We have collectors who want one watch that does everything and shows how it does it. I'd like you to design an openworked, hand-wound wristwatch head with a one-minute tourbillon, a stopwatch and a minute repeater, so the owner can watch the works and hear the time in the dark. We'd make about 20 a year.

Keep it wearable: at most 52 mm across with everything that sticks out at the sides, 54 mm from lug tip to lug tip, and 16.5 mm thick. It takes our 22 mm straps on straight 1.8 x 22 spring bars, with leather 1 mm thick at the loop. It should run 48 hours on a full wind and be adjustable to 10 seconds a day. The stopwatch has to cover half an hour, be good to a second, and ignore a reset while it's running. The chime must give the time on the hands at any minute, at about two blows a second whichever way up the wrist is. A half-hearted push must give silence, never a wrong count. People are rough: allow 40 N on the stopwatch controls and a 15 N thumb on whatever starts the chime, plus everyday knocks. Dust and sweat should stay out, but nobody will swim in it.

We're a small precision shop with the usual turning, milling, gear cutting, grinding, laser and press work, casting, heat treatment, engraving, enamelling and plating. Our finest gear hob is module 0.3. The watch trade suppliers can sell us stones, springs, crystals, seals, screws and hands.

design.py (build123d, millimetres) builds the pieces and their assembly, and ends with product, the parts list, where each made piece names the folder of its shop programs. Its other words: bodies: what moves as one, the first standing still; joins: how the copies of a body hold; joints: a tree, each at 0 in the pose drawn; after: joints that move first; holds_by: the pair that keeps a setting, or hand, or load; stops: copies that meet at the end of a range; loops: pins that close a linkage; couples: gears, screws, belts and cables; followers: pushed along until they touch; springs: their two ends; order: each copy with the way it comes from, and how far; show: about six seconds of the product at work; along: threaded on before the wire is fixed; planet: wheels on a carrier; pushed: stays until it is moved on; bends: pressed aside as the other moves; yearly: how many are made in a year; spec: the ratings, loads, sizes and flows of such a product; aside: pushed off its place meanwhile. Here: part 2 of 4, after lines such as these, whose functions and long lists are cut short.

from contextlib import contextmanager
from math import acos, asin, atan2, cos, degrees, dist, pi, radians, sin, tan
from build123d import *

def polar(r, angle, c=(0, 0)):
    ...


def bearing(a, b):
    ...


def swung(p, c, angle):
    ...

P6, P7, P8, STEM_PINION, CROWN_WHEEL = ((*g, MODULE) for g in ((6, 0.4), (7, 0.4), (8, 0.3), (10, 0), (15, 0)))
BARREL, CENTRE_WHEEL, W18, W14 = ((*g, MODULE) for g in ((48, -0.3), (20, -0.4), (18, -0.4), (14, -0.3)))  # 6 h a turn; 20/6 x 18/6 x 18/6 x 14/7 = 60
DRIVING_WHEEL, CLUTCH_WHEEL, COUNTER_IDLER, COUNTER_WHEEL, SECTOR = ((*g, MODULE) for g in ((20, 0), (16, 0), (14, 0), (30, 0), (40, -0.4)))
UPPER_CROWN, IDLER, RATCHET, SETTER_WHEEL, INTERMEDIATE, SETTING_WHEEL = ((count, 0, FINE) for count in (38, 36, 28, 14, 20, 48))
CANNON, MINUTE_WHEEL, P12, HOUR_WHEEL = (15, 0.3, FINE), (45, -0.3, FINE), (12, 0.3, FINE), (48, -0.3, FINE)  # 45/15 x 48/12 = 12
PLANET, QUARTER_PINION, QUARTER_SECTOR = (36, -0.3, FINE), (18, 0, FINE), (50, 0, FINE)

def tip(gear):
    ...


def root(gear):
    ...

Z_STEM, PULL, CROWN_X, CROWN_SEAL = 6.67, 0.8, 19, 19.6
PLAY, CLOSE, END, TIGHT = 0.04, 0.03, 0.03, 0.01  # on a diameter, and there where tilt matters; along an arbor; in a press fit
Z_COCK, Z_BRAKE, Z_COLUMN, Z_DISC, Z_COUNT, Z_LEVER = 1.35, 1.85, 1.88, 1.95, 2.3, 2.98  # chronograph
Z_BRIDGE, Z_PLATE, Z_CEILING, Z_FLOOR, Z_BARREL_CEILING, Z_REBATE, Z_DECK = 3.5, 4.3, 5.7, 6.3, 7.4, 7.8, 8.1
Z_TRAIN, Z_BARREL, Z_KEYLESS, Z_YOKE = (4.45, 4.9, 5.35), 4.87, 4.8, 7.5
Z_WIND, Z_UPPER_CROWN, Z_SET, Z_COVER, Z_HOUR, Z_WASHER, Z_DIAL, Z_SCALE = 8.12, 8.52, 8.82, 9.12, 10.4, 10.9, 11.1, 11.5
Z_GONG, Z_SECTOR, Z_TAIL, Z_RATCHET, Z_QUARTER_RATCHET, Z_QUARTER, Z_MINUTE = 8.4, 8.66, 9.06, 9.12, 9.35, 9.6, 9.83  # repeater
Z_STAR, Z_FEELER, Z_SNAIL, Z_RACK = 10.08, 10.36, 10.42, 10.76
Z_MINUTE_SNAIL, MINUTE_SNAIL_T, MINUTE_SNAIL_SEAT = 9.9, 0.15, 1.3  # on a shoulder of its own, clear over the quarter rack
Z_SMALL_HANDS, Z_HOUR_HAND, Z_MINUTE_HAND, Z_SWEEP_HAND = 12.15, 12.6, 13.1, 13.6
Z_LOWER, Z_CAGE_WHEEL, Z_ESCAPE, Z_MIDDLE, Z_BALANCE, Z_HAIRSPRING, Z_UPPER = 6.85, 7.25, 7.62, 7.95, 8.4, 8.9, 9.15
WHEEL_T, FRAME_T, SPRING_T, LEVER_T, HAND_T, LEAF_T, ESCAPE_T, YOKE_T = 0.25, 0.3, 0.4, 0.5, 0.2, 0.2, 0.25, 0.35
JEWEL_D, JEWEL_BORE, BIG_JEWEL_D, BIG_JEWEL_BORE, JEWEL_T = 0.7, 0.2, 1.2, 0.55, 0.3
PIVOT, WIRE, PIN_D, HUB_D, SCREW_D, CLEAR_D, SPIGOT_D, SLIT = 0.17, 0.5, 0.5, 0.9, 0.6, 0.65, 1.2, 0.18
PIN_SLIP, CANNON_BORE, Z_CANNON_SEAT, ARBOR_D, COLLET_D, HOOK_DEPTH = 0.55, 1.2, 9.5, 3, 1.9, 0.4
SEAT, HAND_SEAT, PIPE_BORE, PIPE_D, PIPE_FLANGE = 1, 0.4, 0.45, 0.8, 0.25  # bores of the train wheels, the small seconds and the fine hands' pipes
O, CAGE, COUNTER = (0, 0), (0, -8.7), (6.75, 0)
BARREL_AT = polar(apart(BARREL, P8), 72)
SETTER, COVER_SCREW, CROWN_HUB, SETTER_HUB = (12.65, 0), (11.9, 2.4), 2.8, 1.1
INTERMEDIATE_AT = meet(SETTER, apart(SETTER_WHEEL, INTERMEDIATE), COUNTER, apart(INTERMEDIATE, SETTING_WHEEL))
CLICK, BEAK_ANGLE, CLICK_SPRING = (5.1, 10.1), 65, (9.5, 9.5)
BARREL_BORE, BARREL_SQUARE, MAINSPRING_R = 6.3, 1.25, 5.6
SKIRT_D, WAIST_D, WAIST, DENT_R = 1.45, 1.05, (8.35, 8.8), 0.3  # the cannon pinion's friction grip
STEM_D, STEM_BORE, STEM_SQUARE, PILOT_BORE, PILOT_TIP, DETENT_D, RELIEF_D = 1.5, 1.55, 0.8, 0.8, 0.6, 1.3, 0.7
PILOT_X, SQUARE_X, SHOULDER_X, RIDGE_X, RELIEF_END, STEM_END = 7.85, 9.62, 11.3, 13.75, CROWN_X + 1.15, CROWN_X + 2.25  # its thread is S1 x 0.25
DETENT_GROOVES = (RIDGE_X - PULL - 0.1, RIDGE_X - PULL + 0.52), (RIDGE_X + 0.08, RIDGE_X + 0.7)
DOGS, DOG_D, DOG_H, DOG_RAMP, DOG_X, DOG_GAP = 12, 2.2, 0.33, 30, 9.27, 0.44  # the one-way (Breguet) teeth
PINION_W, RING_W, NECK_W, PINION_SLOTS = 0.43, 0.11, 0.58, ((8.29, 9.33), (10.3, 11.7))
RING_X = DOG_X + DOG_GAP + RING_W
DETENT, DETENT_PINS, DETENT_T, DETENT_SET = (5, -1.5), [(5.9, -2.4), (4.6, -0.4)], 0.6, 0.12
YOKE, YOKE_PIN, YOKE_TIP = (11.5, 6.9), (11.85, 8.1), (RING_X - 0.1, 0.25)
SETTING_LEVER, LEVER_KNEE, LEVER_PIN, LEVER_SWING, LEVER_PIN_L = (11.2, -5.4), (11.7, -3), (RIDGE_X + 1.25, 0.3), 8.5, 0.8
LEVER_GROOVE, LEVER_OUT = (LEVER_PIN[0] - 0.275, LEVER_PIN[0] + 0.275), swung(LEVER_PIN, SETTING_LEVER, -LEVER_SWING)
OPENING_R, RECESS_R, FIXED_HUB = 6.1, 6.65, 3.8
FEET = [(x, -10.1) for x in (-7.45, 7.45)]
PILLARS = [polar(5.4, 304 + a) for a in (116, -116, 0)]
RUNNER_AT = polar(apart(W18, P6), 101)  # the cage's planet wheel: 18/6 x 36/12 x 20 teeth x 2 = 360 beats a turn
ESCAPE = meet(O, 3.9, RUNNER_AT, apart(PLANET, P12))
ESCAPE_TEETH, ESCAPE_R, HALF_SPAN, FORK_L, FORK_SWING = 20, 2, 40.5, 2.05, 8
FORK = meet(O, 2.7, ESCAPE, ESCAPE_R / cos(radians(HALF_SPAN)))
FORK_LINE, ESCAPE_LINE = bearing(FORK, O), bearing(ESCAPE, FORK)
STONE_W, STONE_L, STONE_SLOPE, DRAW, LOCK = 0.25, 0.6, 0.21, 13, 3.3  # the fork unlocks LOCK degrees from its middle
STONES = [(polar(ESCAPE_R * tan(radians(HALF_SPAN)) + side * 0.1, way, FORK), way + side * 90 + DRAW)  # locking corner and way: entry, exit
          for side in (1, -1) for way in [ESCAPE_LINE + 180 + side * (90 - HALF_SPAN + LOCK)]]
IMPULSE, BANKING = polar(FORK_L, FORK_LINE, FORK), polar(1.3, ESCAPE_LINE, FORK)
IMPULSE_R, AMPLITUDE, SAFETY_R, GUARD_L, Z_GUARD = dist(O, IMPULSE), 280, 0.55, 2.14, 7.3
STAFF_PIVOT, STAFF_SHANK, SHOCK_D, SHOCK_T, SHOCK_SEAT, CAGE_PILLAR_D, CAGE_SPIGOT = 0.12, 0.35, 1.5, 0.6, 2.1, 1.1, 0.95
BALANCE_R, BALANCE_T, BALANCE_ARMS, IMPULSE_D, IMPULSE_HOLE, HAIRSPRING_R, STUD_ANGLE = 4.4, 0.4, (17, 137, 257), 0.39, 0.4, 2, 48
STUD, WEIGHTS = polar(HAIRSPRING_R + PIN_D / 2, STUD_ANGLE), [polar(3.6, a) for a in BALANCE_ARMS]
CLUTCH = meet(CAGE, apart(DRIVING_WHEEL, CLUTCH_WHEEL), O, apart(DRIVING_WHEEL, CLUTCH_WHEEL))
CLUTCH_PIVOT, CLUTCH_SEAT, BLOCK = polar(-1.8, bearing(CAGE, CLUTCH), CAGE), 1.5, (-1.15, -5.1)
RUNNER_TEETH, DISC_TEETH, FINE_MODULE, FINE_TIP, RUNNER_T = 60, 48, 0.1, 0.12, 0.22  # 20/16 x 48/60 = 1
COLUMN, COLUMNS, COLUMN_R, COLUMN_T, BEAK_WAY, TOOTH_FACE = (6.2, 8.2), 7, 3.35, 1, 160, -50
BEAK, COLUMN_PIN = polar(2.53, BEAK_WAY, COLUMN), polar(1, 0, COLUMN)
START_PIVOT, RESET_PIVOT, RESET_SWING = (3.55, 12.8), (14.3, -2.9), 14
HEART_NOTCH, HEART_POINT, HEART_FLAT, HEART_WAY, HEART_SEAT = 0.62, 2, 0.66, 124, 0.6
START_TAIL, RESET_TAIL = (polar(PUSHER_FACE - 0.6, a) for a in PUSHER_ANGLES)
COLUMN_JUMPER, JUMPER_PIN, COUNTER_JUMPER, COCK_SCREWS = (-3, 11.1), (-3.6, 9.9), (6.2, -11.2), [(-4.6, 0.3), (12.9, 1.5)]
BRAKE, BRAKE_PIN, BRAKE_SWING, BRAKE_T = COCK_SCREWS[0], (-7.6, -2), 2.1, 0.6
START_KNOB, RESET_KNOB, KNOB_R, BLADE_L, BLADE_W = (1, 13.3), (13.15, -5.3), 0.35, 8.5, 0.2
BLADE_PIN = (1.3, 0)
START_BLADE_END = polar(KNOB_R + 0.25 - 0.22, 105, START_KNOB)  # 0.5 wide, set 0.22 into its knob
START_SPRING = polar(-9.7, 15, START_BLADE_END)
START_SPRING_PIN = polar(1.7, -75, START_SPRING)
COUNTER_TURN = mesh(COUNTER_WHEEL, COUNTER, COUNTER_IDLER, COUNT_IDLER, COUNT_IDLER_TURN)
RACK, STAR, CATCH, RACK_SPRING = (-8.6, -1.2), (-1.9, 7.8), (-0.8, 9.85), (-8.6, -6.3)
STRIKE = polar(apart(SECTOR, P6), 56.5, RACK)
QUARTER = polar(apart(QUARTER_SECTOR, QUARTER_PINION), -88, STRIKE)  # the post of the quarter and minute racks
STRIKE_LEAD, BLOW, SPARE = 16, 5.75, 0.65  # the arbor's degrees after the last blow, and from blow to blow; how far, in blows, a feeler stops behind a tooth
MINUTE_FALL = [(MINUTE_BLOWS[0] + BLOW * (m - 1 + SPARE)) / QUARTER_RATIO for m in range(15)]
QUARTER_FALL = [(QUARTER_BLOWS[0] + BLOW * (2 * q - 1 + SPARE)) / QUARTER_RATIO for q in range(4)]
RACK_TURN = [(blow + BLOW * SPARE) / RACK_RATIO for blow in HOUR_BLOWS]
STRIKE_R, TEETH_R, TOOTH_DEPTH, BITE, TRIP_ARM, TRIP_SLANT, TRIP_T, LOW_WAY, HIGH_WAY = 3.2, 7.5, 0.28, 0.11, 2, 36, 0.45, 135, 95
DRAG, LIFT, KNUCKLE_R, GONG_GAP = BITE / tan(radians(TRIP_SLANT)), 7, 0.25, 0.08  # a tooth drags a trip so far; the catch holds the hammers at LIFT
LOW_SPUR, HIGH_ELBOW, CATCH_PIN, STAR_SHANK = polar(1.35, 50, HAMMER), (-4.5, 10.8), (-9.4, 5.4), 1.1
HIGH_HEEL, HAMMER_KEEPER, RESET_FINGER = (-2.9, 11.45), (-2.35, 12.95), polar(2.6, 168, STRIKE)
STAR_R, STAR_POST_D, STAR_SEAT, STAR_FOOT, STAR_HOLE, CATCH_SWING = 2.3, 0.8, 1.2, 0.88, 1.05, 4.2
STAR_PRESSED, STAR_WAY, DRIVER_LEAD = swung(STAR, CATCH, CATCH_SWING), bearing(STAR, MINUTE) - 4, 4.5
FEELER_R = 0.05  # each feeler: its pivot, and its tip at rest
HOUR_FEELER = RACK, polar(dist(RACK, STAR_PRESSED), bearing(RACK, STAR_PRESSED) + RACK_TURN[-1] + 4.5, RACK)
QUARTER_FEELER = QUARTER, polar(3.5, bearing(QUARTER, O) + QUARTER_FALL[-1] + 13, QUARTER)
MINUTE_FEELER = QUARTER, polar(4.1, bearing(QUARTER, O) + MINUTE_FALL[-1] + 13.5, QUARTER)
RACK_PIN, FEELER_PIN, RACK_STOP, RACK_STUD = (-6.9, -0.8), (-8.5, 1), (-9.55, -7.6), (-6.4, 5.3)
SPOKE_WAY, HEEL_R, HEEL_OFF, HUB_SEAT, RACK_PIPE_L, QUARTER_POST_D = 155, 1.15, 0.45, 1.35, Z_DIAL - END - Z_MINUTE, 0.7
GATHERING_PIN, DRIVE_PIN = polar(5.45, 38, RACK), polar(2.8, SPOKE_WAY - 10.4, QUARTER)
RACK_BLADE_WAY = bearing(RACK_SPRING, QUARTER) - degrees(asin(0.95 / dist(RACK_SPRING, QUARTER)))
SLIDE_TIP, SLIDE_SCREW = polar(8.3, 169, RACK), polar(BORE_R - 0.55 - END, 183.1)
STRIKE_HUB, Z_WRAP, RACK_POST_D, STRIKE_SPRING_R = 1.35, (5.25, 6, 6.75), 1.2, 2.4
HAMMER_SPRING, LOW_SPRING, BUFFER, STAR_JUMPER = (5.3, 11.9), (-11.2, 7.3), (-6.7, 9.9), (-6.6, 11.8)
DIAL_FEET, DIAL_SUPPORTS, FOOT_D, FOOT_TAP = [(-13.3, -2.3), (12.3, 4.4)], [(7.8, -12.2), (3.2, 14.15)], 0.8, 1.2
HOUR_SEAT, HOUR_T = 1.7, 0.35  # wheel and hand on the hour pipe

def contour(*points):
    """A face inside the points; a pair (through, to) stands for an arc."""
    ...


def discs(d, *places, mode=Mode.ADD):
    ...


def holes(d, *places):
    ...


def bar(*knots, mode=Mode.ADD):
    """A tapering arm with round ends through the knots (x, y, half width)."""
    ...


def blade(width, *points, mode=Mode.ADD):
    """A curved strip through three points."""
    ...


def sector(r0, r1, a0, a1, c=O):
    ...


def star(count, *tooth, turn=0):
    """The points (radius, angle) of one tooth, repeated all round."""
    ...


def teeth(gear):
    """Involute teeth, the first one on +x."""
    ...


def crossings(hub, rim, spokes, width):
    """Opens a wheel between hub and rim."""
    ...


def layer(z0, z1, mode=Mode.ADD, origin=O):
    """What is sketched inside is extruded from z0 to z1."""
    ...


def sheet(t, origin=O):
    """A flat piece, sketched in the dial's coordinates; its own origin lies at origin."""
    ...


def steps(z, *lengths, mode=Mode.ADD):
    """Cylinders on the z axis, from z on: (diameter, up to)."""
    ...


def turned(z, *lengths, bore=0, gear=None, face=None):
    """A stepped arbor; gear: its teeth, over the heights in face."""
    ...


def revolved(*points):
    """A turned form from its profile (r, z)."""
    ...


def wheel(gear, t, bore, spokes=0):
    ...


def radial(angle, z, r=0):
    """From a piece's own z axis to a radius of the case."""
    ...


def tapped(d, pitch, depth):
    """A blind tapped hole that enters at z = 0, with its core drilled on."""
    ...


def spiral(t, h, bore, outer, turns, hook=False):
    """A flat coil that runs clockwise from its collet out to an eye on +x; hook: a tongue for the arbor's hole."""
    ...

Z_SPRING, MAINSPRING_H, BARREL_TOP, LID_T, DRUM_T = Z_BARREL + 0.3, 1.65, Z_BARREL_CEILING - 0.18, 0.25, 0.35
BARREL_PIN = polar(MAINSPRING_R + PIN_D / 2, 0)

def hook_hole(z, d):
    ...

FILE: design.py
def make_barrel():
    with BuildPart() as p:
        add(turned(Z_BARREL, (2 * root(BARREL) - 0.06, BARREL_TOP), gear=BARREL, face=(BARREL_TOP - 0.4, BARREL_TOP), bore=2))
        steps(Z_BARREL, (2 * BARREL_BORE + 0.2, Z_BARREL + LID_T), (2 * BARREL_BORE, BARREL_TOP - DRUM_T), mode=Mode.SUBTRACT)
        with Locations(BARREL_PIN):
            Hole(PIN_D / 2, 2 * BARREL_TOP)
    return p.part


def make_barrel_lid():
    """It carries the other end of the mainspring's pin."""
    with BuildPart() as p:
        add(turned(0, (2 * BARREL_BORE + 0.2 + 4 * TIGHT, LID_T), bore=1.5))
        with Locations(BARREL_PIN):
            Hole(PIN_SLIP / 2, 2 * LID_T)
    return p.part


def make_barrel_pin():
    return turned(Z_BARREL + END, (PIN_D + TIGHT, BARREL_TOP))

def make_barrel_arbor():
    with BuildPart() as p:
        steps(Z_BRIDGE + 0.05, (SEAT - PLAY, Z_PLATE + END), (1.5 - CLOSE, Z_BARREL + LID_T + END), (ARBOR_D, BARREL_TOP - DRUM_T - END),
              (2 - CLOSE, Z_BARREL_CEILING - END), (1.8 - PLAY, Z_WIND))
        with layer(Z_WIND, Z_WIND + LEVER_T):
            Rectangle(BARREL_SQUARE + TIGHT, BARREL_SQUARE + TIGHT)
            discs(1.8 - PLAY, mode=Mode.INTERSECT)
        hook_hole(Z_SPRING + MAINSPRING_H / 2, ARBOR_D)
    return p.part


def make_centre_arbor():
    """Hollow for the chronograph's arbor. The cannon pinion's dents grip its waist."""
    return turned(Z_BRIDGE, (SPIGOT_D - CLOSE, Z_PLATE + END), (1.4 + 2 * TIGHT, Z_TRAIN[0] + FRAME_T), (1.75, Z_BARREL_CEILING - END), (1.4 - CLOSE, Z_DECK + END),
                  (CANNON_BORE - TIGHT, WAIST[0]), (WAIST_D, WAIST[1]), (CANNON_BORE - TIGHT, Z_CANNON_SEAT),
                  bore=BIG_JEWEL_BORE, gear=P8, face=(6.7, Z_BARREL_CEILING - END))


def make_centre_wheel():
    return wheel(CENTRE_WHEEL, FRAME_T, 1.4, 4)


def train_arbor(*lengths, **pinion):
    return turned(Z_PLATE - JEWEL_T, (PIVOT, Z_PLATE + END), *lengths, (PIVOT, Z_CEILING + JEWEL_T), **pinion)


def make_third_pinion():
    return train_arbor((SEAT + TIGHT, Z_CEILING - END), gear=P6, face=(Z_PLATE + END, Z_TRAIN[1]))


def make_fourth_pinion():
    return train_arbor((SEAT + TIGHT, Z_CEILING - END), gear=P6, face=(Z_TRAIN[1] - 0.1, Z_TRAIN[2]))


def make_fifth_pinion():
    return train_arbor((SEAT + TIGHT, Z_TRAIN[0] + WHEEL_T), (1.25, Z_CEILING - END), gear=P6, face=(Z_TRAIN[2] - 0.1, Z_CEILING - END))


def make_train_wheel():
    return wheel(W18, WHEEL_T, SEAT, 4)


def make_fifth_wheel():
    return wheel(W14, WHEEL_T, SEAT)


# ---------------------------------------------------------------- winding and setting
def make_stem():
    """Along z, which is the distance from the middle of the watch. The detent lies on either side of the ridge, the setting lever's pin in the deep groove."""
    pilot, grooves = (PILOT_BORE - PLAY) / 2, [*[(DETENT_D, *g) for g in DETENT_GROOVES], (RELIEF_D, *LEVER_GROOVE)]
    with BuildPart() as p:
        revolved((0, PILOT_X), (PILOT_TIP / 2, PILOT_X), (pilot, PILOT_X + 0.2), (pilot, SQUARE_X), (0, SQUARE_X))
        with layer(SQUARE_X, SHOULDER_X):
            Rectangle(STEM_SQUARE - CLOSE, STEM_SQUARE - CLOSE)
        steps(SHOULDER_X, *[step for d, z0, z1 in grooves for step in ((STEM_D, z0), (d, z1))], (STEM_D, CROWN_X), (RELIEF_D, RELIEF_END), (1, STEM_END))
    return p.part


def dogs():
    """Cuts the one-way teeth down to z = 0."""
    with BuildSketch(Plane.YZ, mode=Mode.PRIVATE) as gap:
        Polygon(O, (2 * DOG_H / tan(radians(DOG_RAMP)), 2 * DOG_H), (0, 2 * DOG_H), align=None)
    with PolarLocations(0, DOGS):
        add(extrude(gap.sketch, DOG_D, dir=(1, 0, 0), mode=Mode.PRIVATE), mode=Mode.SUBTRACT)


def winding_blank():
    return turned(PINION_SLOTS[0][0] + END - DOG_X, (1.4, -PINION_W), (DOG_D, DOG_H), gear=STEM_PINION, face=(-PINION_W, 0), bore=PILOT_BORE)


def make_winding_pinion():
    """Loose on the stem's pilot, and always in mesh with the crown wheel."""
    with BuildPart() as p:
        add(winding_blank())
        dogs()
    return p.part


def sliding_blank():
    end = -RING_W - NECK_W - PINION_W
    return turned(end, (1.6, -RING_W), (DOG_D, DOG_H), gear=STEM_PINION, face=(end, end + PINION_W), bore=STEM_SQUARE)


def make_sliding_pinion():
    """It drives the winding pinion one way, and rides over its teeth the other. With the crown pulled it meshes with the setting pinion."""
    with BuildPart() as p:
        add(sliding_blank())
        dogs()
        Box(STEM_SQUARE, STEM_SQUARE, 4, mode=Mode.SUBTRACT)
    return p.part


def make_yoke():
    """Set 0.18 into the sliding pinion's ring, it presses the one-way teeth together."""
    with sheet(YOKE_T, YOKE) as p:
        bar((*YOKE_PIN, 0.55), (*YOKE, 0.7))
        bar((*YOKE, 0.08), (*YOKE_TIP, 0.08))
        holes(CLEAR_D, YOKE)
        holes(PIN_D, YOKE_PIN)
    return p.part


def make_setting_lever():
    """Its pin keeps the stem in, until its screw is slackened. Its sprung finger holds the sliding pinion in mesh, and gives way if teeth meet end on."""
    x = RING_X + NECK_W - 0.15
    with sheet(YOKE_T, SETTING_LEVER) as p:
        bar((x + 0.1, -5.5, 0.25), (*SETTING_LEVER, 0.7), (*LEVER_KNEE, 0.4), (14.7, -1.4, 0.4), (*LEVER_PIN, 0.55))
        bar((x, -5.5, 0.3), (x - 0.075, -1.7, 0.2), (x, -0.2, 0.125))
        holes(SCREW_D, SETTING_LEVER)
        holes(PIN_D, LEVER_PIN)
    return p.part


def make_ratchet_wheel():
    with sheet(LEVER_T) as p:
        add(teeth(RATCHET))
        Rectangle(BARREL_SQUARE, BARREL_SQUARE, mode=Mode.SUBTRACT)
    return p.part


def make_crown_wheel():
    """Under the counter; the winding pinion meshes with it."""
    return turned(Z_WIND, (CROWN_HUB + 3 * TIGHT, Z_SET - END), gear=CROWN_WHEEL, face=(Z_WIND, Z_UPPER_CROWN), bore=2)


def make_upper_crown_wheel():
    return wheel(UPPER_CROWN, WHEEL_T, CROWN_HUB)

def make_winding_wheel():
    with sheet(0.6) as p:
        add(teeth(IDLER))
        holes(HUB_D)
        crossings(0.95, 1.65, 3, 0.4)
    return p.part


def make_counter_tube():
    """Crown wheel and setting wheel turn on it, and the counter's arbor inside it."""
    return turned(Z_DECK - 1.2, (1.4 + TIGHT, Z_DECK), (2 - PLAY, Z_SET + WHEEL_T + END), (2.8, Z_COVER + 0.6), bore=BIG_JEWEL_BORE)


def make_setting_pinion():
    return turned(Z_WIND, (SETTER_HUB + 2 * TIGHT, Z_COVER - END), gear=P7, face=(Z_WIND + 0.08, Z_SET), bore=CLEAR_D)


def make_setter_wheel():
    return wheel(SETTER_WHEEL, WHEEL_T, SETTER_HUB)


def make_intermediate_wheel():
    return wheel(INTERMEDIATE, WHEEL_T, SEAT)


def make_setting_stud():
    """It hangs from the cover, over the detent, and carries the intermediate wheel."""
    return turned(Z_SET - END - FRAME_T, (1.5, Z_SET - END), (SEAT - CLOSE, Z_COVER), bore=SCREW_D)


def make_setting_cover():
    """It keeps the setting wheels down; the setting pinion's post places it."""
    with sheet(SPRING_T) as p:
        add(contour((11.9, 3.7), ((11.1, 2.4), (11.3, 1.2)), (10.6, 0.6), (10.2, -0.8), ((9.6, -2.3), (9.9, -4.2)), (11.9, -4.2),
                    ((13.2, -2.7), (13.6, -1)), ((13.9, 0.2), (12.9, 1.3)), ((12.7, 2.6), (11.9, 3.7))))
        holes(CLEAR_D, COVER_SCREW, INTERMEDIATE_AT, SETTER)
    return p.part


def make_setting_post():
    return turned(Z_YOKE, (SCREW_D + TIGHT, Z_COVER + SPRING_T))


def make_setting_wheel():
    return wheel(SETTING_WHEEL, WHEEL_T, 2, 5)


def make_minute_wheel():
    return wheel(MINUTE_WHEEL, WHEEL_T, SPIGOT_D, 5)


def make_minute_hub():
    """The hour wheel lies over its star driver, and keeps it on its post."""
    return turned(Z_WIND, (SPIGOT_D + 2 * TIGHT, Z_SET + WHEEL_T), (1.45, Z_STAR), (SEAT + 2 * TIGHT, Z_STAR + WHEEL_T + SPRING_T), bore=CLEAR_D)


def make_minute_pinion():
    return wheel(P12, SPRING_T, SEAT)


def make_minute_post():
    return turned(Z_BARREL_CEILING, (SCREW_D + TIGHT, Z_HOUR + FRAME_T))


def cannon_blank():
    with BuildPart() as p:
        add(turned(Z_DECK + END, (SKIRT_D + 2 * TIGHT, Z_SET + FRAME_T), (1.8, Z_QUARTER - END), (SKIRT_D + 2 * TIGHT, Z_MINUTE_SNAIL),
                   (MINUTE_SNAIL_SEAT + 2 * TIGHT, Z_MINUTE_SNAIL + MINUTE_SNAIL_T), (1.3 - CLOSE, Z_MINUTE_HAND), (SEAT + TIGHT, Z_MINUTE_HAND + HAND_T), bore=CLEAR_D))
        steps(Z_DECK, (CANNON_BORE, Z_CANNON_SEAT + END), mode=Mode.SUBTRACT)
    return p.part


def make_cannon_pinion():
    """Two dents in its thin skirt press 0.01 on the centre arbor's waist: it carries leaves, snails and hand, and slips at 2 N mm when they are set."""
    inner, wall = WAIST_D / 2 - TIGHT + DENT_R, (SKIRT_D - CANNON_BORE) / 2 + TIGHT
    with BuildPart() as p:
        add(cannon_blank())
        for way in (90, 270):
            add(radial(way, sum(WAIST) / 2, inner) * Solid.make_sphere(DENT_R) & turned(Z_DECK, (SKIRT_D - wall, Z_SET)))
            add(radial(way, sum(WAIST) / 2, inner + wall) * Solid.make_sphere(DENT_R), mode=Mode.SUBTRACT)
    return p.part


def make_cannon_leaves():
    return wheel(CANNON, FRAME_T, SKIRT_D)


def make_hour_pipe():
    return turned(Z_STAR, (HOUR_SEAT + 2 * TIGHT, Z_HOUR + HOUR_T), (2.8, Z_WASHER), (2.2, Z_HOUR_HAND), (HOUR_SEAT + 2 * TIGHT, Z_HOUR_HAND + HOUR_T), bore=1.3)


def make_hour_wheel():
    """Crossed out, so that the snails show through it."""
    return wheel(HOUR_WHEEL, HOUR_T, HOUR_SEAT, 3)


def make_detent():
    """Drawn DETENT_SET into the stem. Its steep flank holds the crown in with 6 N; the gentle one holds it out against the yoke."""
    x, y = RIDGE_X + 0.13, DETENT_SET - DETENT_D / 2
    with sheet(DETENT_T, DETENT) as p:
        bar((*DETENT_PINS[1], 0.6), (*DETENT, 0.65), (*DETENT_PINS[0], 0.6))
        bar((*DETENT_PINS[0], 0.35), (11.8, -2.55, 0.35), (x + 0.2, -1.35, 0.35))
        add(contour((x, y), (x - 0.25, y - 0.55), (x - 0.2, -1.35), (x + 0.6, -1.35), (x + 0.6, y - 0.25), (x + 0.25, y)))
        holes(CLEAR_D, DETENT)
        holes(PIN_D, *DETENT_PINS)
    return p.part


CLICK_BEAK, CLICK_TAIL, CLICK_ROOT = polar(2.13, BEAK_ANGLE, BARREL_AT), (6.1, 9.85), (10.8, 8.6)


def make_click():
    with sheet(LEVER_T, CLICK) as p:
        bar((*CLICK_BEAK, 0.11), (*polar(2.7, BEAK_ANGLE, BARREL_AT), 0.25), (*CLICK, 0.7), (*CLICK_TAIL, 0.25))
        holes(HUB_D, CLICK)
    return p.part


def make_click_spring():
    """Its blade ends at the click, short of the winding wheel"""
    with sheet(LEAF_T, CLICK_SPRING) as p:
        bar((*CLICK_ROOT, 0.3), (10.2, 8.8, 0.45), (*CLICK_SPRING, 0.6))
        blade(0.12, CLICK_ROOT, (10.3, 10.1), (9, 10.5))
        bar((9, 10.5, 0.06), (6.05, 9.66, 0.06))
        holes(CLEAR_D, CLICK_SPRING)
    return p.part


# ---------------------------------------------------------------- tourbillon
def make_fixed_wheel():
    return turned(Z_CEILING + 0.05, (FIXED_HUB + 4 * TIGHT, Z_FLOOR), gear=W18, face=(Z_FLOOR, Z_FLOOR + 0.4), bore=3)


def make_cage_pinion():
    """Its long lower pivot carries the chronograph's driving wheel; its head holds the balance's lower shock setting."""
    top = Z_LOWER + FRAME_T
    with BuildPart() as p:
        add(turned(Z_COUNT, (HAND_SEAT + TIGHT, Z_COUNT + WHEEL_T), (WIRE + TIGHT, Z_PLATE + END), (1.55, Z_FLOOR - 0.1), (2.4, Z_LOWER), (SHOCK_SEAT + TIGHT, top),
                   gear=P7, face=(Z_PLATE + END, Z_TRAIN[1])))
        steps(top - SHOCK_T, (SHOCK_D, top), mode=Mode.SUBTRACT)
    return p.part


def make_cage_pivot():
    with BuildPart() as p:
        steps(Z_UPPER, (SHOCK_SEAT + TIGHT, Z_UPPER + FRAME_T), (2.4, Z_UPPER + 1.1), (1, Z_DIAL - END), (WIRE + TIGHT, Z_SMALL_HANDS), (HAND_SEAT + TIGHT, Z_SMALL_HANDS + HAND_T))
        steps(Z_UPPER, (SHOCK_D, Z_UPPER + SHOCK_T), mode=Mode.SUBTRACT)
    return p.part


def make_cage_pillar():
    """Its screw draws escape bridge, spacer and upper frame down on it."""
    return turned(Z_LOWER, (CAGE_SPIGOT + TIGHT, Z_LOWER + FRAME_T), (CAGE_PILLAR_D + TIGHT, Z_MIDDLE), bore=SCREW_D)


def make_cage_spacer():
    return turned(Z_MIDDLE + FRAME_T, (CAGE_PILLAR_D, Z_UPPER), bore=CLEAR_D)


def make_counterpoise():
    """On the third pillar, it balances the escapement"""
    with sheet(Z_MIDDLE - Z_LOWER - FRAME_T) as p:
        add(sector(4.4, 6.3, 290, 339))
        holes(CAGE_PILLAR_D, PILLARS[2])
    return p.part


def make_lower_frame():
    with sheet(FRAME_T) as p:
        discs(2.9)
        for q in PILLARS:
            bar((*O, 0.3), (*q, 0.2))
        bar((*O, 0.3), (*RUNNER_AT, 0.25), (*ESCAPE, 0.25), (*FORK, 0.25), (*O, 0.3))
        discs(1.55, *PILLARS)
        discs(1.4, ESCAPE, FORK)
        discs(1.9, RUNNER_AT)
        holes(CAGE_SPIGOT, *PILLARS)
        holes(JEWEL_D, ESCAPE, FORK)
        holes(BIG_JEWEL_D, RUNNER_AT)
        holes(SHOCK_SEAT)
    return p.part


def make_escape_bridge():
    with sheet(FRAME_T) as p:
        bar(*[(*q, 0.2) for q in (PILLARS[0], RUNNER_AT, ESCAPE, FORK, BANKING, PILLARS[1])])
        bar((*FORK, 0.2), (*PILLARS[2], 0.2))
        discs(1.35, *PILLARS, RUNNER_AT, ESCAPE, FORK)
        discs(1.15, BANKING)
        holes(CLEAR_D, *PILLARS)
        holes(JEWEL_D, RUNNER_AT, ESCAPE, FORK)
        holes(PIN_D, BANKING)
    return p.part


def make_upper_frame():
    with sheet(FRAME_T) as p:
        discs(3)
        for q in PILLARS:
            bar((*O, 0.18), (*q, 0.12))
        bar((*O, 0.9), (*STUD, 0.6))
        discs(CAGE_PILLAR_D, *PILLARS)
        holes(CLEAR_D, *PILLARS)
        holes(PIN_D, STUD)
        holes(SHOCK_SEAT)
    return p.part


def make_planet_pinion():
    """It rolls round the fixed wheel, under the cage."""
    return turned(Z_FLOOR + 0.1, (WIRE + TIGHT, Z_MIDDLE - END), (PIVOT, Z_MIDDLE + JEWEL_T), gear=P6, face=(Z_FLOOR + 0.1, Z_LOWER - 2 * END))


def make_planet_wheel():
    return wheel(PLANET, WHEEL_T, WIRE, 4)


def make_fork_arbor():
    """The escape wheel has the same."""
    return turned(Z_LOWER, (PIVOT, Z_LOWER + FRAME_T + END), (WIRE + TIGHT, Z_MIDDLE - END), (PIVOT, Z_MIDDLE + JEWEL_T))


def make_escape_pinion():
    return wheel(P12, SPRING_T, WIRE)


def make_escape_wheel():
    with sheet(ESCAPE_T) as p:
        add(star(ESCAPE_TEETH, (1.45, -13.5), (ESCAPE_R, -1.2), (ESCAPE_R, 0), (1.45, -7.5)))
        holes(WIRE)
        crossings(0.6, 1.15, 3, 0.3)
    return p.part


def make_pallet_stone():
    """Its locking corner lies at the origin, and its locking face along x."""
    with sheet(ESCAPE_T) as p:
        add(contour(O, (STONE_L, 0), (STONE_L, STONE_W), (-STONE_SLOPE, STONE_W)))
    return p.part


def make_pallet_fork():
    """Its stones lean by DRAW, so that a locked tooth draws the fork on to its banking."""
    with sheet(ESCAPE_T, FORK) as p:
        for corner, way in STONES:
            seat = lambda u, v: polar(v + STONE_W / 2, way + 90, polar(u, way, corner))
            bar((*FORK, 0.3), (*seat(STONE_L, 0), 0.15))
            add(contour(seat(0.27, -0.3), seat(STONE_L + 0.17, -0.3), seat(STONE_L + 0.17, 0.3), seat(0.27, 0.3)))
            add(contour(*[seat(u, side * (STONE_W / 2 + TIGHT)) for u, side in ((0, -1), (STONE_L, -1), (STONE_L, 1), (0, 1))]), mode=Mode.SUBTRACT)
        along = lambda u, v: polar(v, FORK_LINE + 90, polar(u, FORK_LINE, FORK))
        slot = (IMPULSE_D + PLAY) / 2
        horn = [(0, 0.12), (1.4, 0.1), (1.65, 0.4), (FORK_L - 0.07, 0.4), (FORK_L - 0.02, slot), (1.75, slot)]
        add(contour(*[along(u, -v) for u, v in horn], *[along(u, v) for u, v in horn[::-1]]))
        add(contour(FORK, along(1.65, 0), along(1.65, 0.4), seat(STONE_L, -0.3)))
        bar((*FORK, 0.55), (*BANKING, 0.7))
        holes(WIRE, FORK)
        holes(0.85, BANKING)  # the banking pin stands in it
    return p.part


def make_guard():
    """After a knock it meets the safety roller before the pallets unlock; it passes only through the roller's notch."""
    with sheet(LEAF_T, FORK) as p:
        bar((*FORK, 0.2), (*polar(GUARD_L, FORK_LINE, FORK), 0.05))
        discs(1.1, FORK)
        holes(WIRE, FORK)
    return p.part


def make_balance_staff():
    """In a knock the jewels give way, and its shanks meet the settings. One hole takes the impulse pin and notches the safety roller."""
    with BuildPart() as p:
        steps(Z_LOWER + END / 2, (STAFF_PIVOT, Z_LOWER + 0.23), (STAFF_SHANK, Z_GUARD - 0.03), (2 * SAFETY_R, Z_GUARD + 0.25), (0.6, Z_MIDDLE + 0.05),
              (2.4, Z_BALANCE), (0.7 + TIGHT, Z_UPPER - 2 * END), (STAFF_SHANK, Z_UPPER + 0.07), (STAFF_PIVOT, Z_UPPER + JEWEL_T - END / 2))
        with Locations((IMPULSE_R, 0)):
            Hole(IMPULSE_HOLE / 2, 2 * Z_BALANCE)
    return p.part


def make_shock_setting():
    with BuildPart() as p:
        steps(0, (SHOCK_D + TIGHT, SHOCK_T))
        steps(SHOCK_T - JEWEL_T, (STAFF_PIVOT + 0.02, SHOCK_T - 0.12), (STAFF_SHANK + 0.07, SHOCK_T), mode=Mode.SUBTRACT)
    return p.part


def make_balance():
    """8.1 mg cm2 with its weights."""
    with sheet(BALANCE_T) as p:
        Circle(BALANCE_R)
        holes(2 * BALANCE_R - 0.55)
        for a in BALANCE_ARMS:
            add(contour(polar(0.2, a - 90), polar(2.4, a - 5), polar(4.3, a - 9), polar(4.3, a + 9), polar(2.4, a + 5), polar(0.2, a + 90)))
        for a in [first + 15 * k for first in (77, 257) for k in (-2, -1, 0, 1, 2)] + [0, 180]:
            bar((*polar(4.3, a), 0.1), (*polar(4.58, a), 0.14))
        discs(1.6)
        holes(0.7)
        holes(PIN_D, *WEIGHTS)
    return p.part


def make_inertia_weight():
    """Slit, and off centre on its pin: turned in or out, the three set the rate by two minutes a day either way"""
    with sheet(LEAF_T) as p:
        discs(1.1, (-0.06, 0))
        holes(PIN_D)
        bar((*O, SLIT / 2), (1, 0, SLIT / 2), mode=Mode.SUBTRACT)
    return p.part


def make_hairspring():
    """0.29 uN m a radian, for 3 Hz. Its collet is turned on the staff to set the beat."""
    return spiral(0.022, 0.14, 0.7, HAIRSPRING_R, 12)


def make_tourbillon_bridge():
    with sheet(LEVER_T, CAGE) as p:
        discs(2.2, CAGE)
        for foot in FEET:
            way = bearing(CAGE, foot)
            bar((*CAGE, 0.95), (*polar(1.8, way, CAGE), 0.24), (*polar(5.7, way, CAGE), 0.2), (*foot, 1.15))
        holes(BIG_JEWEL_D, CAGE)
        holes(SPIGOT_D, *FEET)
    return p.part


# ---------------------------------------------------------------- chronograph
def make_driving_wheel():
    """Its slit spoke grips the cage's pivot, and goes on with 1 N."""
    with sheet(WHEEL_T) as p:
        add(teeth(DRIVING_WHEEL))
        crossings(0.55, root(DRIVING_WHEEL) - 0.4, 4, 0.6)
        holes(HAND_SEAT)
        SlotOverall(2.6, SLIT, mode=Mode.SUBTRACT)
    return p.part


def make_clutch_wheel():
    return wheel(CLUTCH_WHEEL, FRAME_T, CLUTCH_SEAT)


def make_clutch_hub():
    return turned(Z_LEVER - 1.22, (CLUTCH_SEAT + TIGHT, Z_DISC + RUNNER_T), (2.2, Z_COUNT), (CLUTCH_SEAT + TIGHT, Z_LEVER - 0.02), bore=HUB_D)


def fine_teeth(count):
    """Pointed teeth, which find their mesh at once. Too fine for the hob, they are cut by the laser"""
    return star(count, (FINE_MODULE * count / 2 + FINE_TIP, 0), (FINE_MODULE * count / 2 - 2 * FINE_TIP, 180 / count))


def make_clutch_disc():
    with sheet(FRAME_T) as p:
        add(fine_teeth(DISC_TEETH))
        holes(CLUTCH_SEAT)
    return p.part


def make_runner():
    """Opened on the side to which hand and heart point, as their counterweight."""
    with sheet(RUNNER_T) as p:
        add(fine_teeth(RUNNER_TEETH))
        holes(WIRE)
        for a in (10, 104):
            add(sector(1.05, 2.5, a, a + 82), mode=Mode.SUBTRACT)
    return p.part


def chronograph_arbor(hand):
    """Wheel, heart and the hand's pipe each go home on a shoulder."""
    return turned(Z_COCK + 0.1, (HAND_SEAT - CLOSE, Z_COCK + LEVER_T + END), (WIRE + TIGHT, Z_DISC + RUNNER_T), (HEART_SEAT + TIGHT, Z_COUNT + FRAME_T),
                  (1, Z_LEVER + END), (HEART_SEAT + TIGHT, Z_BRIDGE - PLAY), (WIRE + TIGHT, hand - PIPE_FLANGE - END), (PIPE_BORE + TIGHT, hand + HAND_T))


def make_runner_arbor():
    return chronograph_arbor(Z_SWEEP_HAND)


def make_counter_arbor():
    return chronograph_arbor(Z_SMALL_HANDS)


def make_finger():
    """Once a minute it moves the counter's idler one tooth on; its coiled stem gives way during a reset. The coil is as fine as the beam allows"""
    with sheet(WHEEL_T) as p:
        discs(1.1)
        bar((-0.4, 0, 0.15), (-0.8, 0, 0.07))
        for a, b in ((-0.8, 0.87), (0.87, -1.12), (-1.12, 1.19)):
            blade(0.1, (a, 0), ((a + b) / 2, (b - a) / 2), (b, 0))
        bar((1.19, 0, 0.09), (1.51, 0, 0.07))
        holes(HEART_SEAT)
    return p.part


def make_counter_idler():
    return turned(Z_COUNT - 0.03, (1.6, Z_BRIDGE - 0.02), gear=COUNTER_IDLER, face=(Z_COUNT - 0.03, Z_COUNT + FRAME_T), bore=HUB_D)


def make_counter_wheel():
    return wheel(COUNTER_WHEEL, FRAME_T, HEART_SEAT, 5)


def make_counter_jumper():
    gap = COUNTER_TURN + 6 + 12 * round((-27 - COUNTER_TURN - 6) / 12)
    nose = polar(tip(COUNTER_WHEEL) + 0.23, gap, COUNTER)
    with sheet(LEAF_T / 2, COUNTER_JUMPER) as p:
        discs(1.5, COUNTER_JUMPER)
        bar((*COUNTER_JUMPER, 0.075), (*nose, 0.075))
        discs(1.1, nose)
        holes(CLEAR_D, COUNTER_JUMPER)
    return p.part

def make_heart():
    """Two logarithmic spirals, which rise at 20 degrees all the way to a sharp point on +x."""
    side = lambda s: [polar(HEART_NOTCH * (HEART_POINT / HEART_NOTCH) ** (a / 180), 180 + s * a) for a in range(0, 181, 15)]
    right, left = side(1), side(-1)[::-1]
    with sheet(LEVER_T - 0.05) as p:
        add(contour(right[0], *zip(right[1::2], right[2::2]), *zip(left[1::2], left[2::2])))
        holes(HEART_SEAT)
    return p.part


def make_reset_hammer():
    """Drawn as it lies on both hearts. Its slanted faces push a heart's point aside; its toe meets the clutch lever while the chronograph runs."""
    home = lambda q: swung(q, RESET_PIVOT, -RESET_SWING)
    toe = BLOCK[0] - 0.2, BLOCK[1] - 0.05
    with sheet(LEVER_T, RESET_PIVOT) as p:
        bar((0.1, -2.2, 0.4), (COUNTER[0], -2.4, 0.55), (*RESET_PIVOT, 0.85), (*home(RESET_TAIL), 0.6))
        for c in (O, COUNTER):
            face = [polar(u, HEART_WAY - 90, polar(-HEART_FLAT, HEART_WAY, c)) for u in (-0.4, 0.42)]
            add(contour(*face, (c[0] + 0.9, -2.3), (c[0] - 0.15, -2.3)))
        add(contour(home(toe), home((toe[0] + 0.25, toe[1] - 0.9)), (0.2, -2.55), (0.2, -1.85), home((toe[0] + 0.4, toe[1]))))
        discs(2 * KNOB_R, home(RESET_KNOB))
        holes(HUB_D, RESET_PIVOT)
    return p.part


def make_start_lever():
    """Its sprung pawl pushes the column wheel one tooth on, and rides back over the next."""
    nib, knee = polar(1.78, TOOTH_FACE + 5, COLUMN), polar(2.65, TOOTH_FACE + 13, COLUMN)
    with sheet(LEVER_T, START_PIVOT) as p:
        bar((*START_KNOB, KNOB_R), (*START_PIVOT, 0.85), (8.5, 12.4, 0.55), (12.2, 9.9, 0.55), (*START_TAIL, 0.6))
        bar((12.4, 9.4, 0.075), (*knee, 0.075))
        bar((*knee, 0.1), (*nib, 0.1))
        holes(HUB_D, START_PIVOT)
    return p.part


def make_column_ratchet():
    with sheet(0.6) as p:
        add(star(2 * COLUMNS, (1.55, -17), (2, -1.5), (2, 0), (1.55, 0), turn=TOOTH_FACE))
        holes(HUB_D)
        holes(PIN_D, polar(1, 0))
    return p.part


def make_column_wheel():
    with sheet(COLUMN_T) as p:
        add(star(COLUMNS, (2.2, 0), (COLUMN_R, 180 / COLUMNS - 5), (COLUMN_R, 180 / COLUMNS + 5), turn=BEAK_WAY))
        holes(HUB_D)
        holes(PIN_D, polar(1, 0))
    return p.part


def make_column_jumper():
    """Its nose lies on two tooth tips, set 0.2 into them."""
    nose = polar(2.2, TOOTH_FACE + 6.5 * 180 / COLUMNS - 0.75, COLUMN)
    with sheet(LEVER_T, COLUMN_JUMPER) as p:
        bar((*JUMPER_PIN, 0.55), (*COLUMN_JUMPER, 0.75))
        bar((*COLUMN_JUMPER, 0.15), (*nose, 0.12))
        discs(1.2, nose)
        holes(CLEAR_D, COLUMN_JUMPER)
        holes(PIN_D, JUMPER_PIN)
    return p.part


def make_clutch_lever():
    """Its spur bars the reset hammer until the clutch is lifted."""
    with sheet(LEVER_T, CLUTCH_PIVOT) as p:
        bar((*CLUTCH_PIVOT, 0.8), (-1.1, -9.5, 0.45), (-2.6, -6.8, 0.45), (*CLUTCH, 0.5), (-2.65, 0.4, 0.4), (-0.9, 4.6, 0.4), (1.2, 7.6, 0.4), (*BEAK, 0.45))
        add(contour(BLOCK, (-1.5, -4.3), (-3, -3.6), (-3, BLOCK[1])))
        discs(1.7, CLUTCH)
        holes(HUB_D, CLUTCH_PIVOT)
        holes(SCREW_D, CLUTCH)
        holes(PIN_D, BEAK)
    return p.part


def make_brake():
    """Its beak falls between two columns as the clutch is lifted, and its shoe then holds the runner."""
    beak = polar(COLUMN_R + 0.25, BEAK_WAY - 180 / COLUMNS, COLUMN)
    with sheet(BRAKE_T, BRAKE) as p:
        bar((*BRAKE_PIN, 0.55), (*BRAKE, 1), (-2.6, 3.2, 0.4), (-1.6, 6.6, 0.35), (1.2, 10.3, 0.3), (2.9, 11.6, 0.3), (*beak, 0.25))
        discs(1.4, polar(3.5, 125))
        holes(FINE_MODULE * RUNNER_TEETH + 2 * (FINE_TIP + 0.15))
        holes(SPIGOT_D, BRAKE)
        holes(PIN_D, BRAKE_PIN)
    return p.part


def make_lever_spring():
    with sheet(SPRING_T) as p:
        bar((*O, 0.7), (*BLADE_PIN, 0.52))
        bar((*O, BLADE_W / 2), (BLADE_L + 0.4, 0, BLADE_W / 2))
        holes(CLEAR_D)
        holes(PIN_D, BLADE_PIN)
    return p.part


def make_start_spring():
    """It returns the start lever with twice the pawl's drag."""
    with sheet(LEVER_T, START_SPRING) as p:
        bar((*START_SPRING_PIN, 0.6), (*START_SPRING, 0.7))
        bar((*START_SPRING, 0.25), (*polar(0.3, 15, START_BLADE_END), 0.25))
        holes(CLEAR_D, START_SPRING)
        holes(PIN_D, START_SPRING_PIN)
    return p.part


def make_chronograph_bridge():
    with sheet(LEVER_T) as p:
        bar((*COCK_SCREWS[0], 0.85), (*O, 1.2), (3.4, 0, 0.6), (*COUNTER, 1.2), (*COCK_SCREWS[1], 0.85))
        holes(BIG_JEWEL_D, O, COUNTER)
        holes(CLEAR_D, *COCK_SCREWS)
    return p.part


# ---------------------------------------------------------------- repeater
def snail(feeler, falls, c, pitch, arms=1, lead=0):
    """A step for each fall of its feeler, pitch degrees apart; drawn as the first step comes under the feeler, or lead degrees later."""
    tips = [swung(feeler[1], feeler[0], -fall) for fall in falls]
    edge = lambda n, k, side: polar(dist(c, tips[n]) - FEELER_R, bearing(c, tips[n]) + pitch * k - lead + side * degrees(FEELER_R / dist(c, tips[n])))
    count, points = len(falls), []
    for first in range(0, arms * count, count):
        for n in range(count):
            a, b = edge(n, first + n, -1 if n else 1), edge(n, first + n + 1, 1 if n == count - 1 else -1)
            points += [a, (swung(a, O, (bearing(O, b) - bearing(O, a)) % 360 / 2), b) if pitch > 10 else b]
        points.append(edge(count // 2, first + count, 1))
    return contour(*points)


def finger(feeler, length, width):
    """A feeler's tapering end, length degrees long. Its inner edge follows its own path, so that it passes the snail's highest step. Returns its root."""
    pivot, end = feeler
    knots = [(*polar(dist(*feeler) - FEELER_R + w, bearing(*feeler) + length * k / 4, pivot), w) for k in range(5) for w in [FEELER_R + (width / 2 - FEELER_R) * k / 4]]
    bar(*knots)
    return knots[-1]


def striking_teeth(c, r, way, blows, ratio):
    """Saw teeth that let go of the trip at way, each as the strike arbor comes back to one of blows; ratio: of the arbor's turn to theirs."""
    drop, pitch = way + degrees(DRAG / r) * (1 if ratio > 0 else -1), BLOW / ratio
    return [polar(r - down, drop + blow / ratio + pitch * u, c) for blow in blows for down, u in ((TOOTH_DEPTH, -0.9), (0, -0.1), (0, 0), (TOOTH_DEPTH, 0))]


def make_snail():
    """The hours, drawn at 1 o'clock. Each step stays under the feeler while the star creeps toward its jump."""
    with sheet(FRAME_T) as p:
        add(snail(HOUR_FEELER, RACK_TURN, STAR_PRESSED, 30, lead=8))
        holes(STAR_SEAT)
    return p.part


def make_quarter_snail():
    with sheet(LEAF_T + END) as p:
        add(snail(QUARTER_FEELER, QUARTER_FALL, O, 90))
        holes(SKIRT_D)
    return p.part


def make_minute_snail():
    """Four arms of fifteen steps. Its edges are set to change with the quarter snail's, in place of a surprise piece"""
    with sheet(MINUTE_SNAIL_T) as p:
        add(snail(MINUTE_FEELER, MINUTE_FALL, O, 6, arms=4))
        holes(MINUTE_SNAIL_SEAT)
    return p.part


def make_star():
    with sheet(WHEEL_T) as p:
        add(star(12, (1.7, -7), (STAR_R, -1), (STAR_R, 1), (1.7, 7), turn=STAR_WAY + 15))
        holes(STAR_SEAT)
    return p.part


def make_star_hub():
    """It carries star and snail; the dial keeps it on its post."""
    return turned(Z_STAR, (STAR_SEAT + TIGHT, Z_STAR + WHEEL_T), (1.45, Z_SNAIL), (STAR_SEAT + TIGHT, Z_DIAL - 0.05), bore=STAR_POST_D)


def make_star_post():
    """It stands in the catch, and holds the high trip up; its foot ends the catch's swing in a wider hole of the plate."""
    return turned(Z_BARREL_CEILING + 0.1, (STAR_FOOT, Z_DECK), (HUB_D + TIGHT, Z_DECK + LEVER_T), (STAR_SHANK, Z_STAR - END), (STAR_POST_D - CLOSE, Z_WASHER))


def make_star_driver():
    """It turns with the minute wheel, once in three hours, and each finger tips the star over its jumper on the hour."""
    with sheet(WHEEL_T) as p:
        discs(1.7)
        for a in (0, 120, 240):
            bar((*O, 0.3), (*polar(2.51, a), 0.08))
        holes(SEAT)
    return p.part


def make_star_jumper():
    """Its nose lies on two of the star's points, set 0.3 into them."""
    way = STAR_WAY + 210
    nose = lambda out, side: polar(side, way + 90, polar(1.62 + out, way, STAR))
    with sheet(LEAF_T, STAR_JUMPER) as p:
        add(contour((-7.6, 10.9), ((-7.1, 12.2), (-5.9, 12.8)), (-4.6, 13.1), ((-5.4, 12.4), (-6, 11.3)), ((-6.7, 10.9), (-7.6, 10.9))))
        bar((-5.6, 12.7, 0.15), (-3.8, 13.4, 0.1), (-3.3, 13.1, 0.08), (-3.3, 10.8, 0.08), (*nose(0.7, -0.5), 0.08))
        add(contour(nose(0, 0), nose(0.38, 0.76), nose(0.6, 0.76), nose(0.85, -0.45), nose(0.7, -0.76), nose(0.38, -0.76)))
        holes(CLEAR_D, STAR_JUMPER)
    return p.part


def make_catch():
    """All or nothing: it holds both trips up, clear of the teeth, until the feeler presses the snail. After the last blow the reset finger pushes it back."""
    arm = polar(KNUCKLE_R + 0.28, 105, RESET_FINGER)
    with sheet(LEVER_T, CATCH) as p:
        bar((*CATCH, 0.85), (*STAR, 0.85), (-4.1, 6.5, 0.4), (-5.3, 6.2, 0.28), (*polar(0.6, 15, arm), 0.28), (*polar(-0.6, 15, arm), 0.28), (*CATCH_PIN, 0.3))
        discs(1.1, CATCH_PIN)
        holes(HUB_D, CATCH, STAR)
        holes(PIN_D, CATCH_PIN)
    return p.part


def make_reset_finger():
    with sheet(LEVER_T, STRIKE) as p:
        discs(1.8, STRIKE)
        bar((*STRIKE, 0.45), (*RESET_FINGER, KNUCKLE_R))
        holes(SPIGOT_D, STRIKE)
    return p.part


def make_hour_rack():
    """The top plate of the winding rack, pinned on the feeler. The teeth that drive the arbor are on the sector below; its own are idle"""
    crest = [polar(r, a + b, RACK) for a in (94, 89, 84, 79) for r, b in ((3.6 + (94 - a) / 30, 0), (3.95 + (94 - a) / 30, -1))]
    inner = [polar(r + (a - 240) / 100, a + b, RACK) for a in range(240, 312, 12) for r, b in ((1.55, 0), (1.85, 6))]
    with sheet(WHEEL_T, RACK) as p:
        add(contour((-9.9, -2.5), ((-9.85, -0.3), (-9, 2.1)), *crest, (-7.6, 2.7), ((-7.95, 1.8), (-7.2, 1.25)), (-6.4, 1.3), ((-6.35, 0), (-5.8, -1.2)),
                    ((-5.3, -2.6), (-5.7, -4.1)), ((-8.1, -3.95), (-9.9, -2.5))))
        add(contour(*inner, polar(2.3, 312, RACK), polar(2.75, 310, RACK), (polar(2.25, 275, RACK), polar(1.95, 238, RACK))), mode=Mode.SUBTRACT)
        bar((-7.9, 2.75, 0.28), (-7.1, 3.9, 0.3), (*RACK_STUD, 0.5), (-6.7, 6.7, 0.18), (-6.7, 7.6, 0.2))
        add(contour((-6.5, 7.6), (-6, 8.4), ((-6.7, 8.7), (-7.45, 8.6)), (-6.9, 7.6)))
        discs(1.75, RACK_STUD)
        holes(1.7, RACK)
        holes(PIN_D, RACK_PIN, FEELER_PIN)
        holes(SPIGOT_D, RACK_STUD)
    return p.part


def make_feeler():
    """The hour feeler ends the slide's stroke on the hour's step; it is stiff, so that the thumb's full force winds no tooth more."""
    with sheet(SPRING_T, RACK) as p:
        bar((*RACK_PIN, 0.6), (*RACK, 1.25), (-8, 1, 1.5), (-8, 3.6, 1.5), (-9, 6, 1.2), (-10.8, 8.7, 0.6), finger(HOUR_FEELER, 13, 1))
        holes(1.8, RACK)
        holes(PIN_D, RACK_PIN, FEELER_PIN)
    return p.part


def make_rack_stud():
    return turned(Z_RACK - 0.2, (SPIGOT_D + 2 * TIGHT, Z_RACK + FRAME_T), bore=PIN_D)


def make_rack_sector():
    with BuildPart() as p:
        with layer(0, SPRING_T):
            add(teeth(SECTOR))
        with layer(0, SPRING_T, Mode.INTERSECT, RACK):
            add(sector(4.95, tip(SECTOR) + 0.1, 49.5, 94.5, RACK))
            add(sector(0.5, 5, 58, 94.5, RACK))
            bar((*RACK, 1.3), (*RACK_PIN, 0.6))
            holes(1.8, RACK)
            holes(PIN_D, RACK_PIN)
        with layer(0, SPRING_T, origin=RACK):
            bar((*polar(4.6, 61, RACK), 0.35), (*polar(5.15, 49, RACK), 0.3), (*GATHERING_PIN, 0.55))
            holes(PIN_D, GATHERING_PIN)
    return p.part


def make_winding_lever():
    """Its round tip lies in the slide's notch; its lower arm comes to rest on a pin."""
    heel = polar(0.75, 180, RACK_STOP)
    with sheet(SPRING_T, RACK) as p:
        bar((*RACK, 1.3), (*RACK_PIN, 0.6))
        bar((*RACK, 0.8), (-12.4, 0.6, 0.5), (*polar(-1.9, 177, SLIDE_TIP), 0.33), (*SLIDE_TIP, 0.2))
        discs(1, SLIDE_TIP)
        bar((*RACK, 0.5), (-9.9, -2.6, 0.4), (-10.8, -4.8, 0.5), (-10.75, -6, 0.5), (*heel, 0.5), (-10.4, -8.6, 0.4))
        holes(1.8, RACK)
        holes(PIN_D, RACK_PIN)
    return p.part


def make_rack_hub():
    return turned(Z_WIND, (2.4, Z_SECTOR), (1.8 + 2 * TIGHT, Z_RACK), bore=RACK_POST_D)


def post(z, *lengths, **pinion):
    """A post or arbor that is tapped in its upper end."""
    with BuildPart() as p:
        add(turned(z, *lengths, **pinion))
        with Locations(Location((0, 0, lengths[-1][1]), (180, 0, 0))):
            add(tapped(SCREW_D, 0.15, FOOT_TAP), mode=Mode.SUBTRACT)
    return p.part


def make_rack_post():
    return post(Z_DECK - 1.5, (SEAT + TIGHT, Z_DECK), (RACK_POST_D - CLOSE, Z_RACK + END))


def make_quarter_post():
    """The dial keeps the two racks on it."""
    return turned(Z_DECK - 1.5, (SEAT + TIGHT, Z_DECK), (1.4, Z_QUARTER + LEAF_T - RACK_PIPE_L), (QUARTER_POST_D - CLOSE, Z_DIAL - 0.05))


def make_rack_pipe():
    """It keeps a thin rack level on the post. The two meet end on, and hold the racks apart."""
    return turned((Z_QUARTER + LEAF_T - Z_MINUTE) / 2, (SEAT + 2 * TIGHT, LEAF_T), (1.4, RACK_PIPE_L), bore=QUARTER_POST_D)


def rack_boss():
    """The hub, with a heel off centre on which the rack's spring presses."""
    discs(1.9, QUARTER)
    discs(2 * HEEL_R, polar(HEEL_OFF, RACK_BLADE_WAY - 157, QUARTER))
    holes(SEAT, QUARTER)
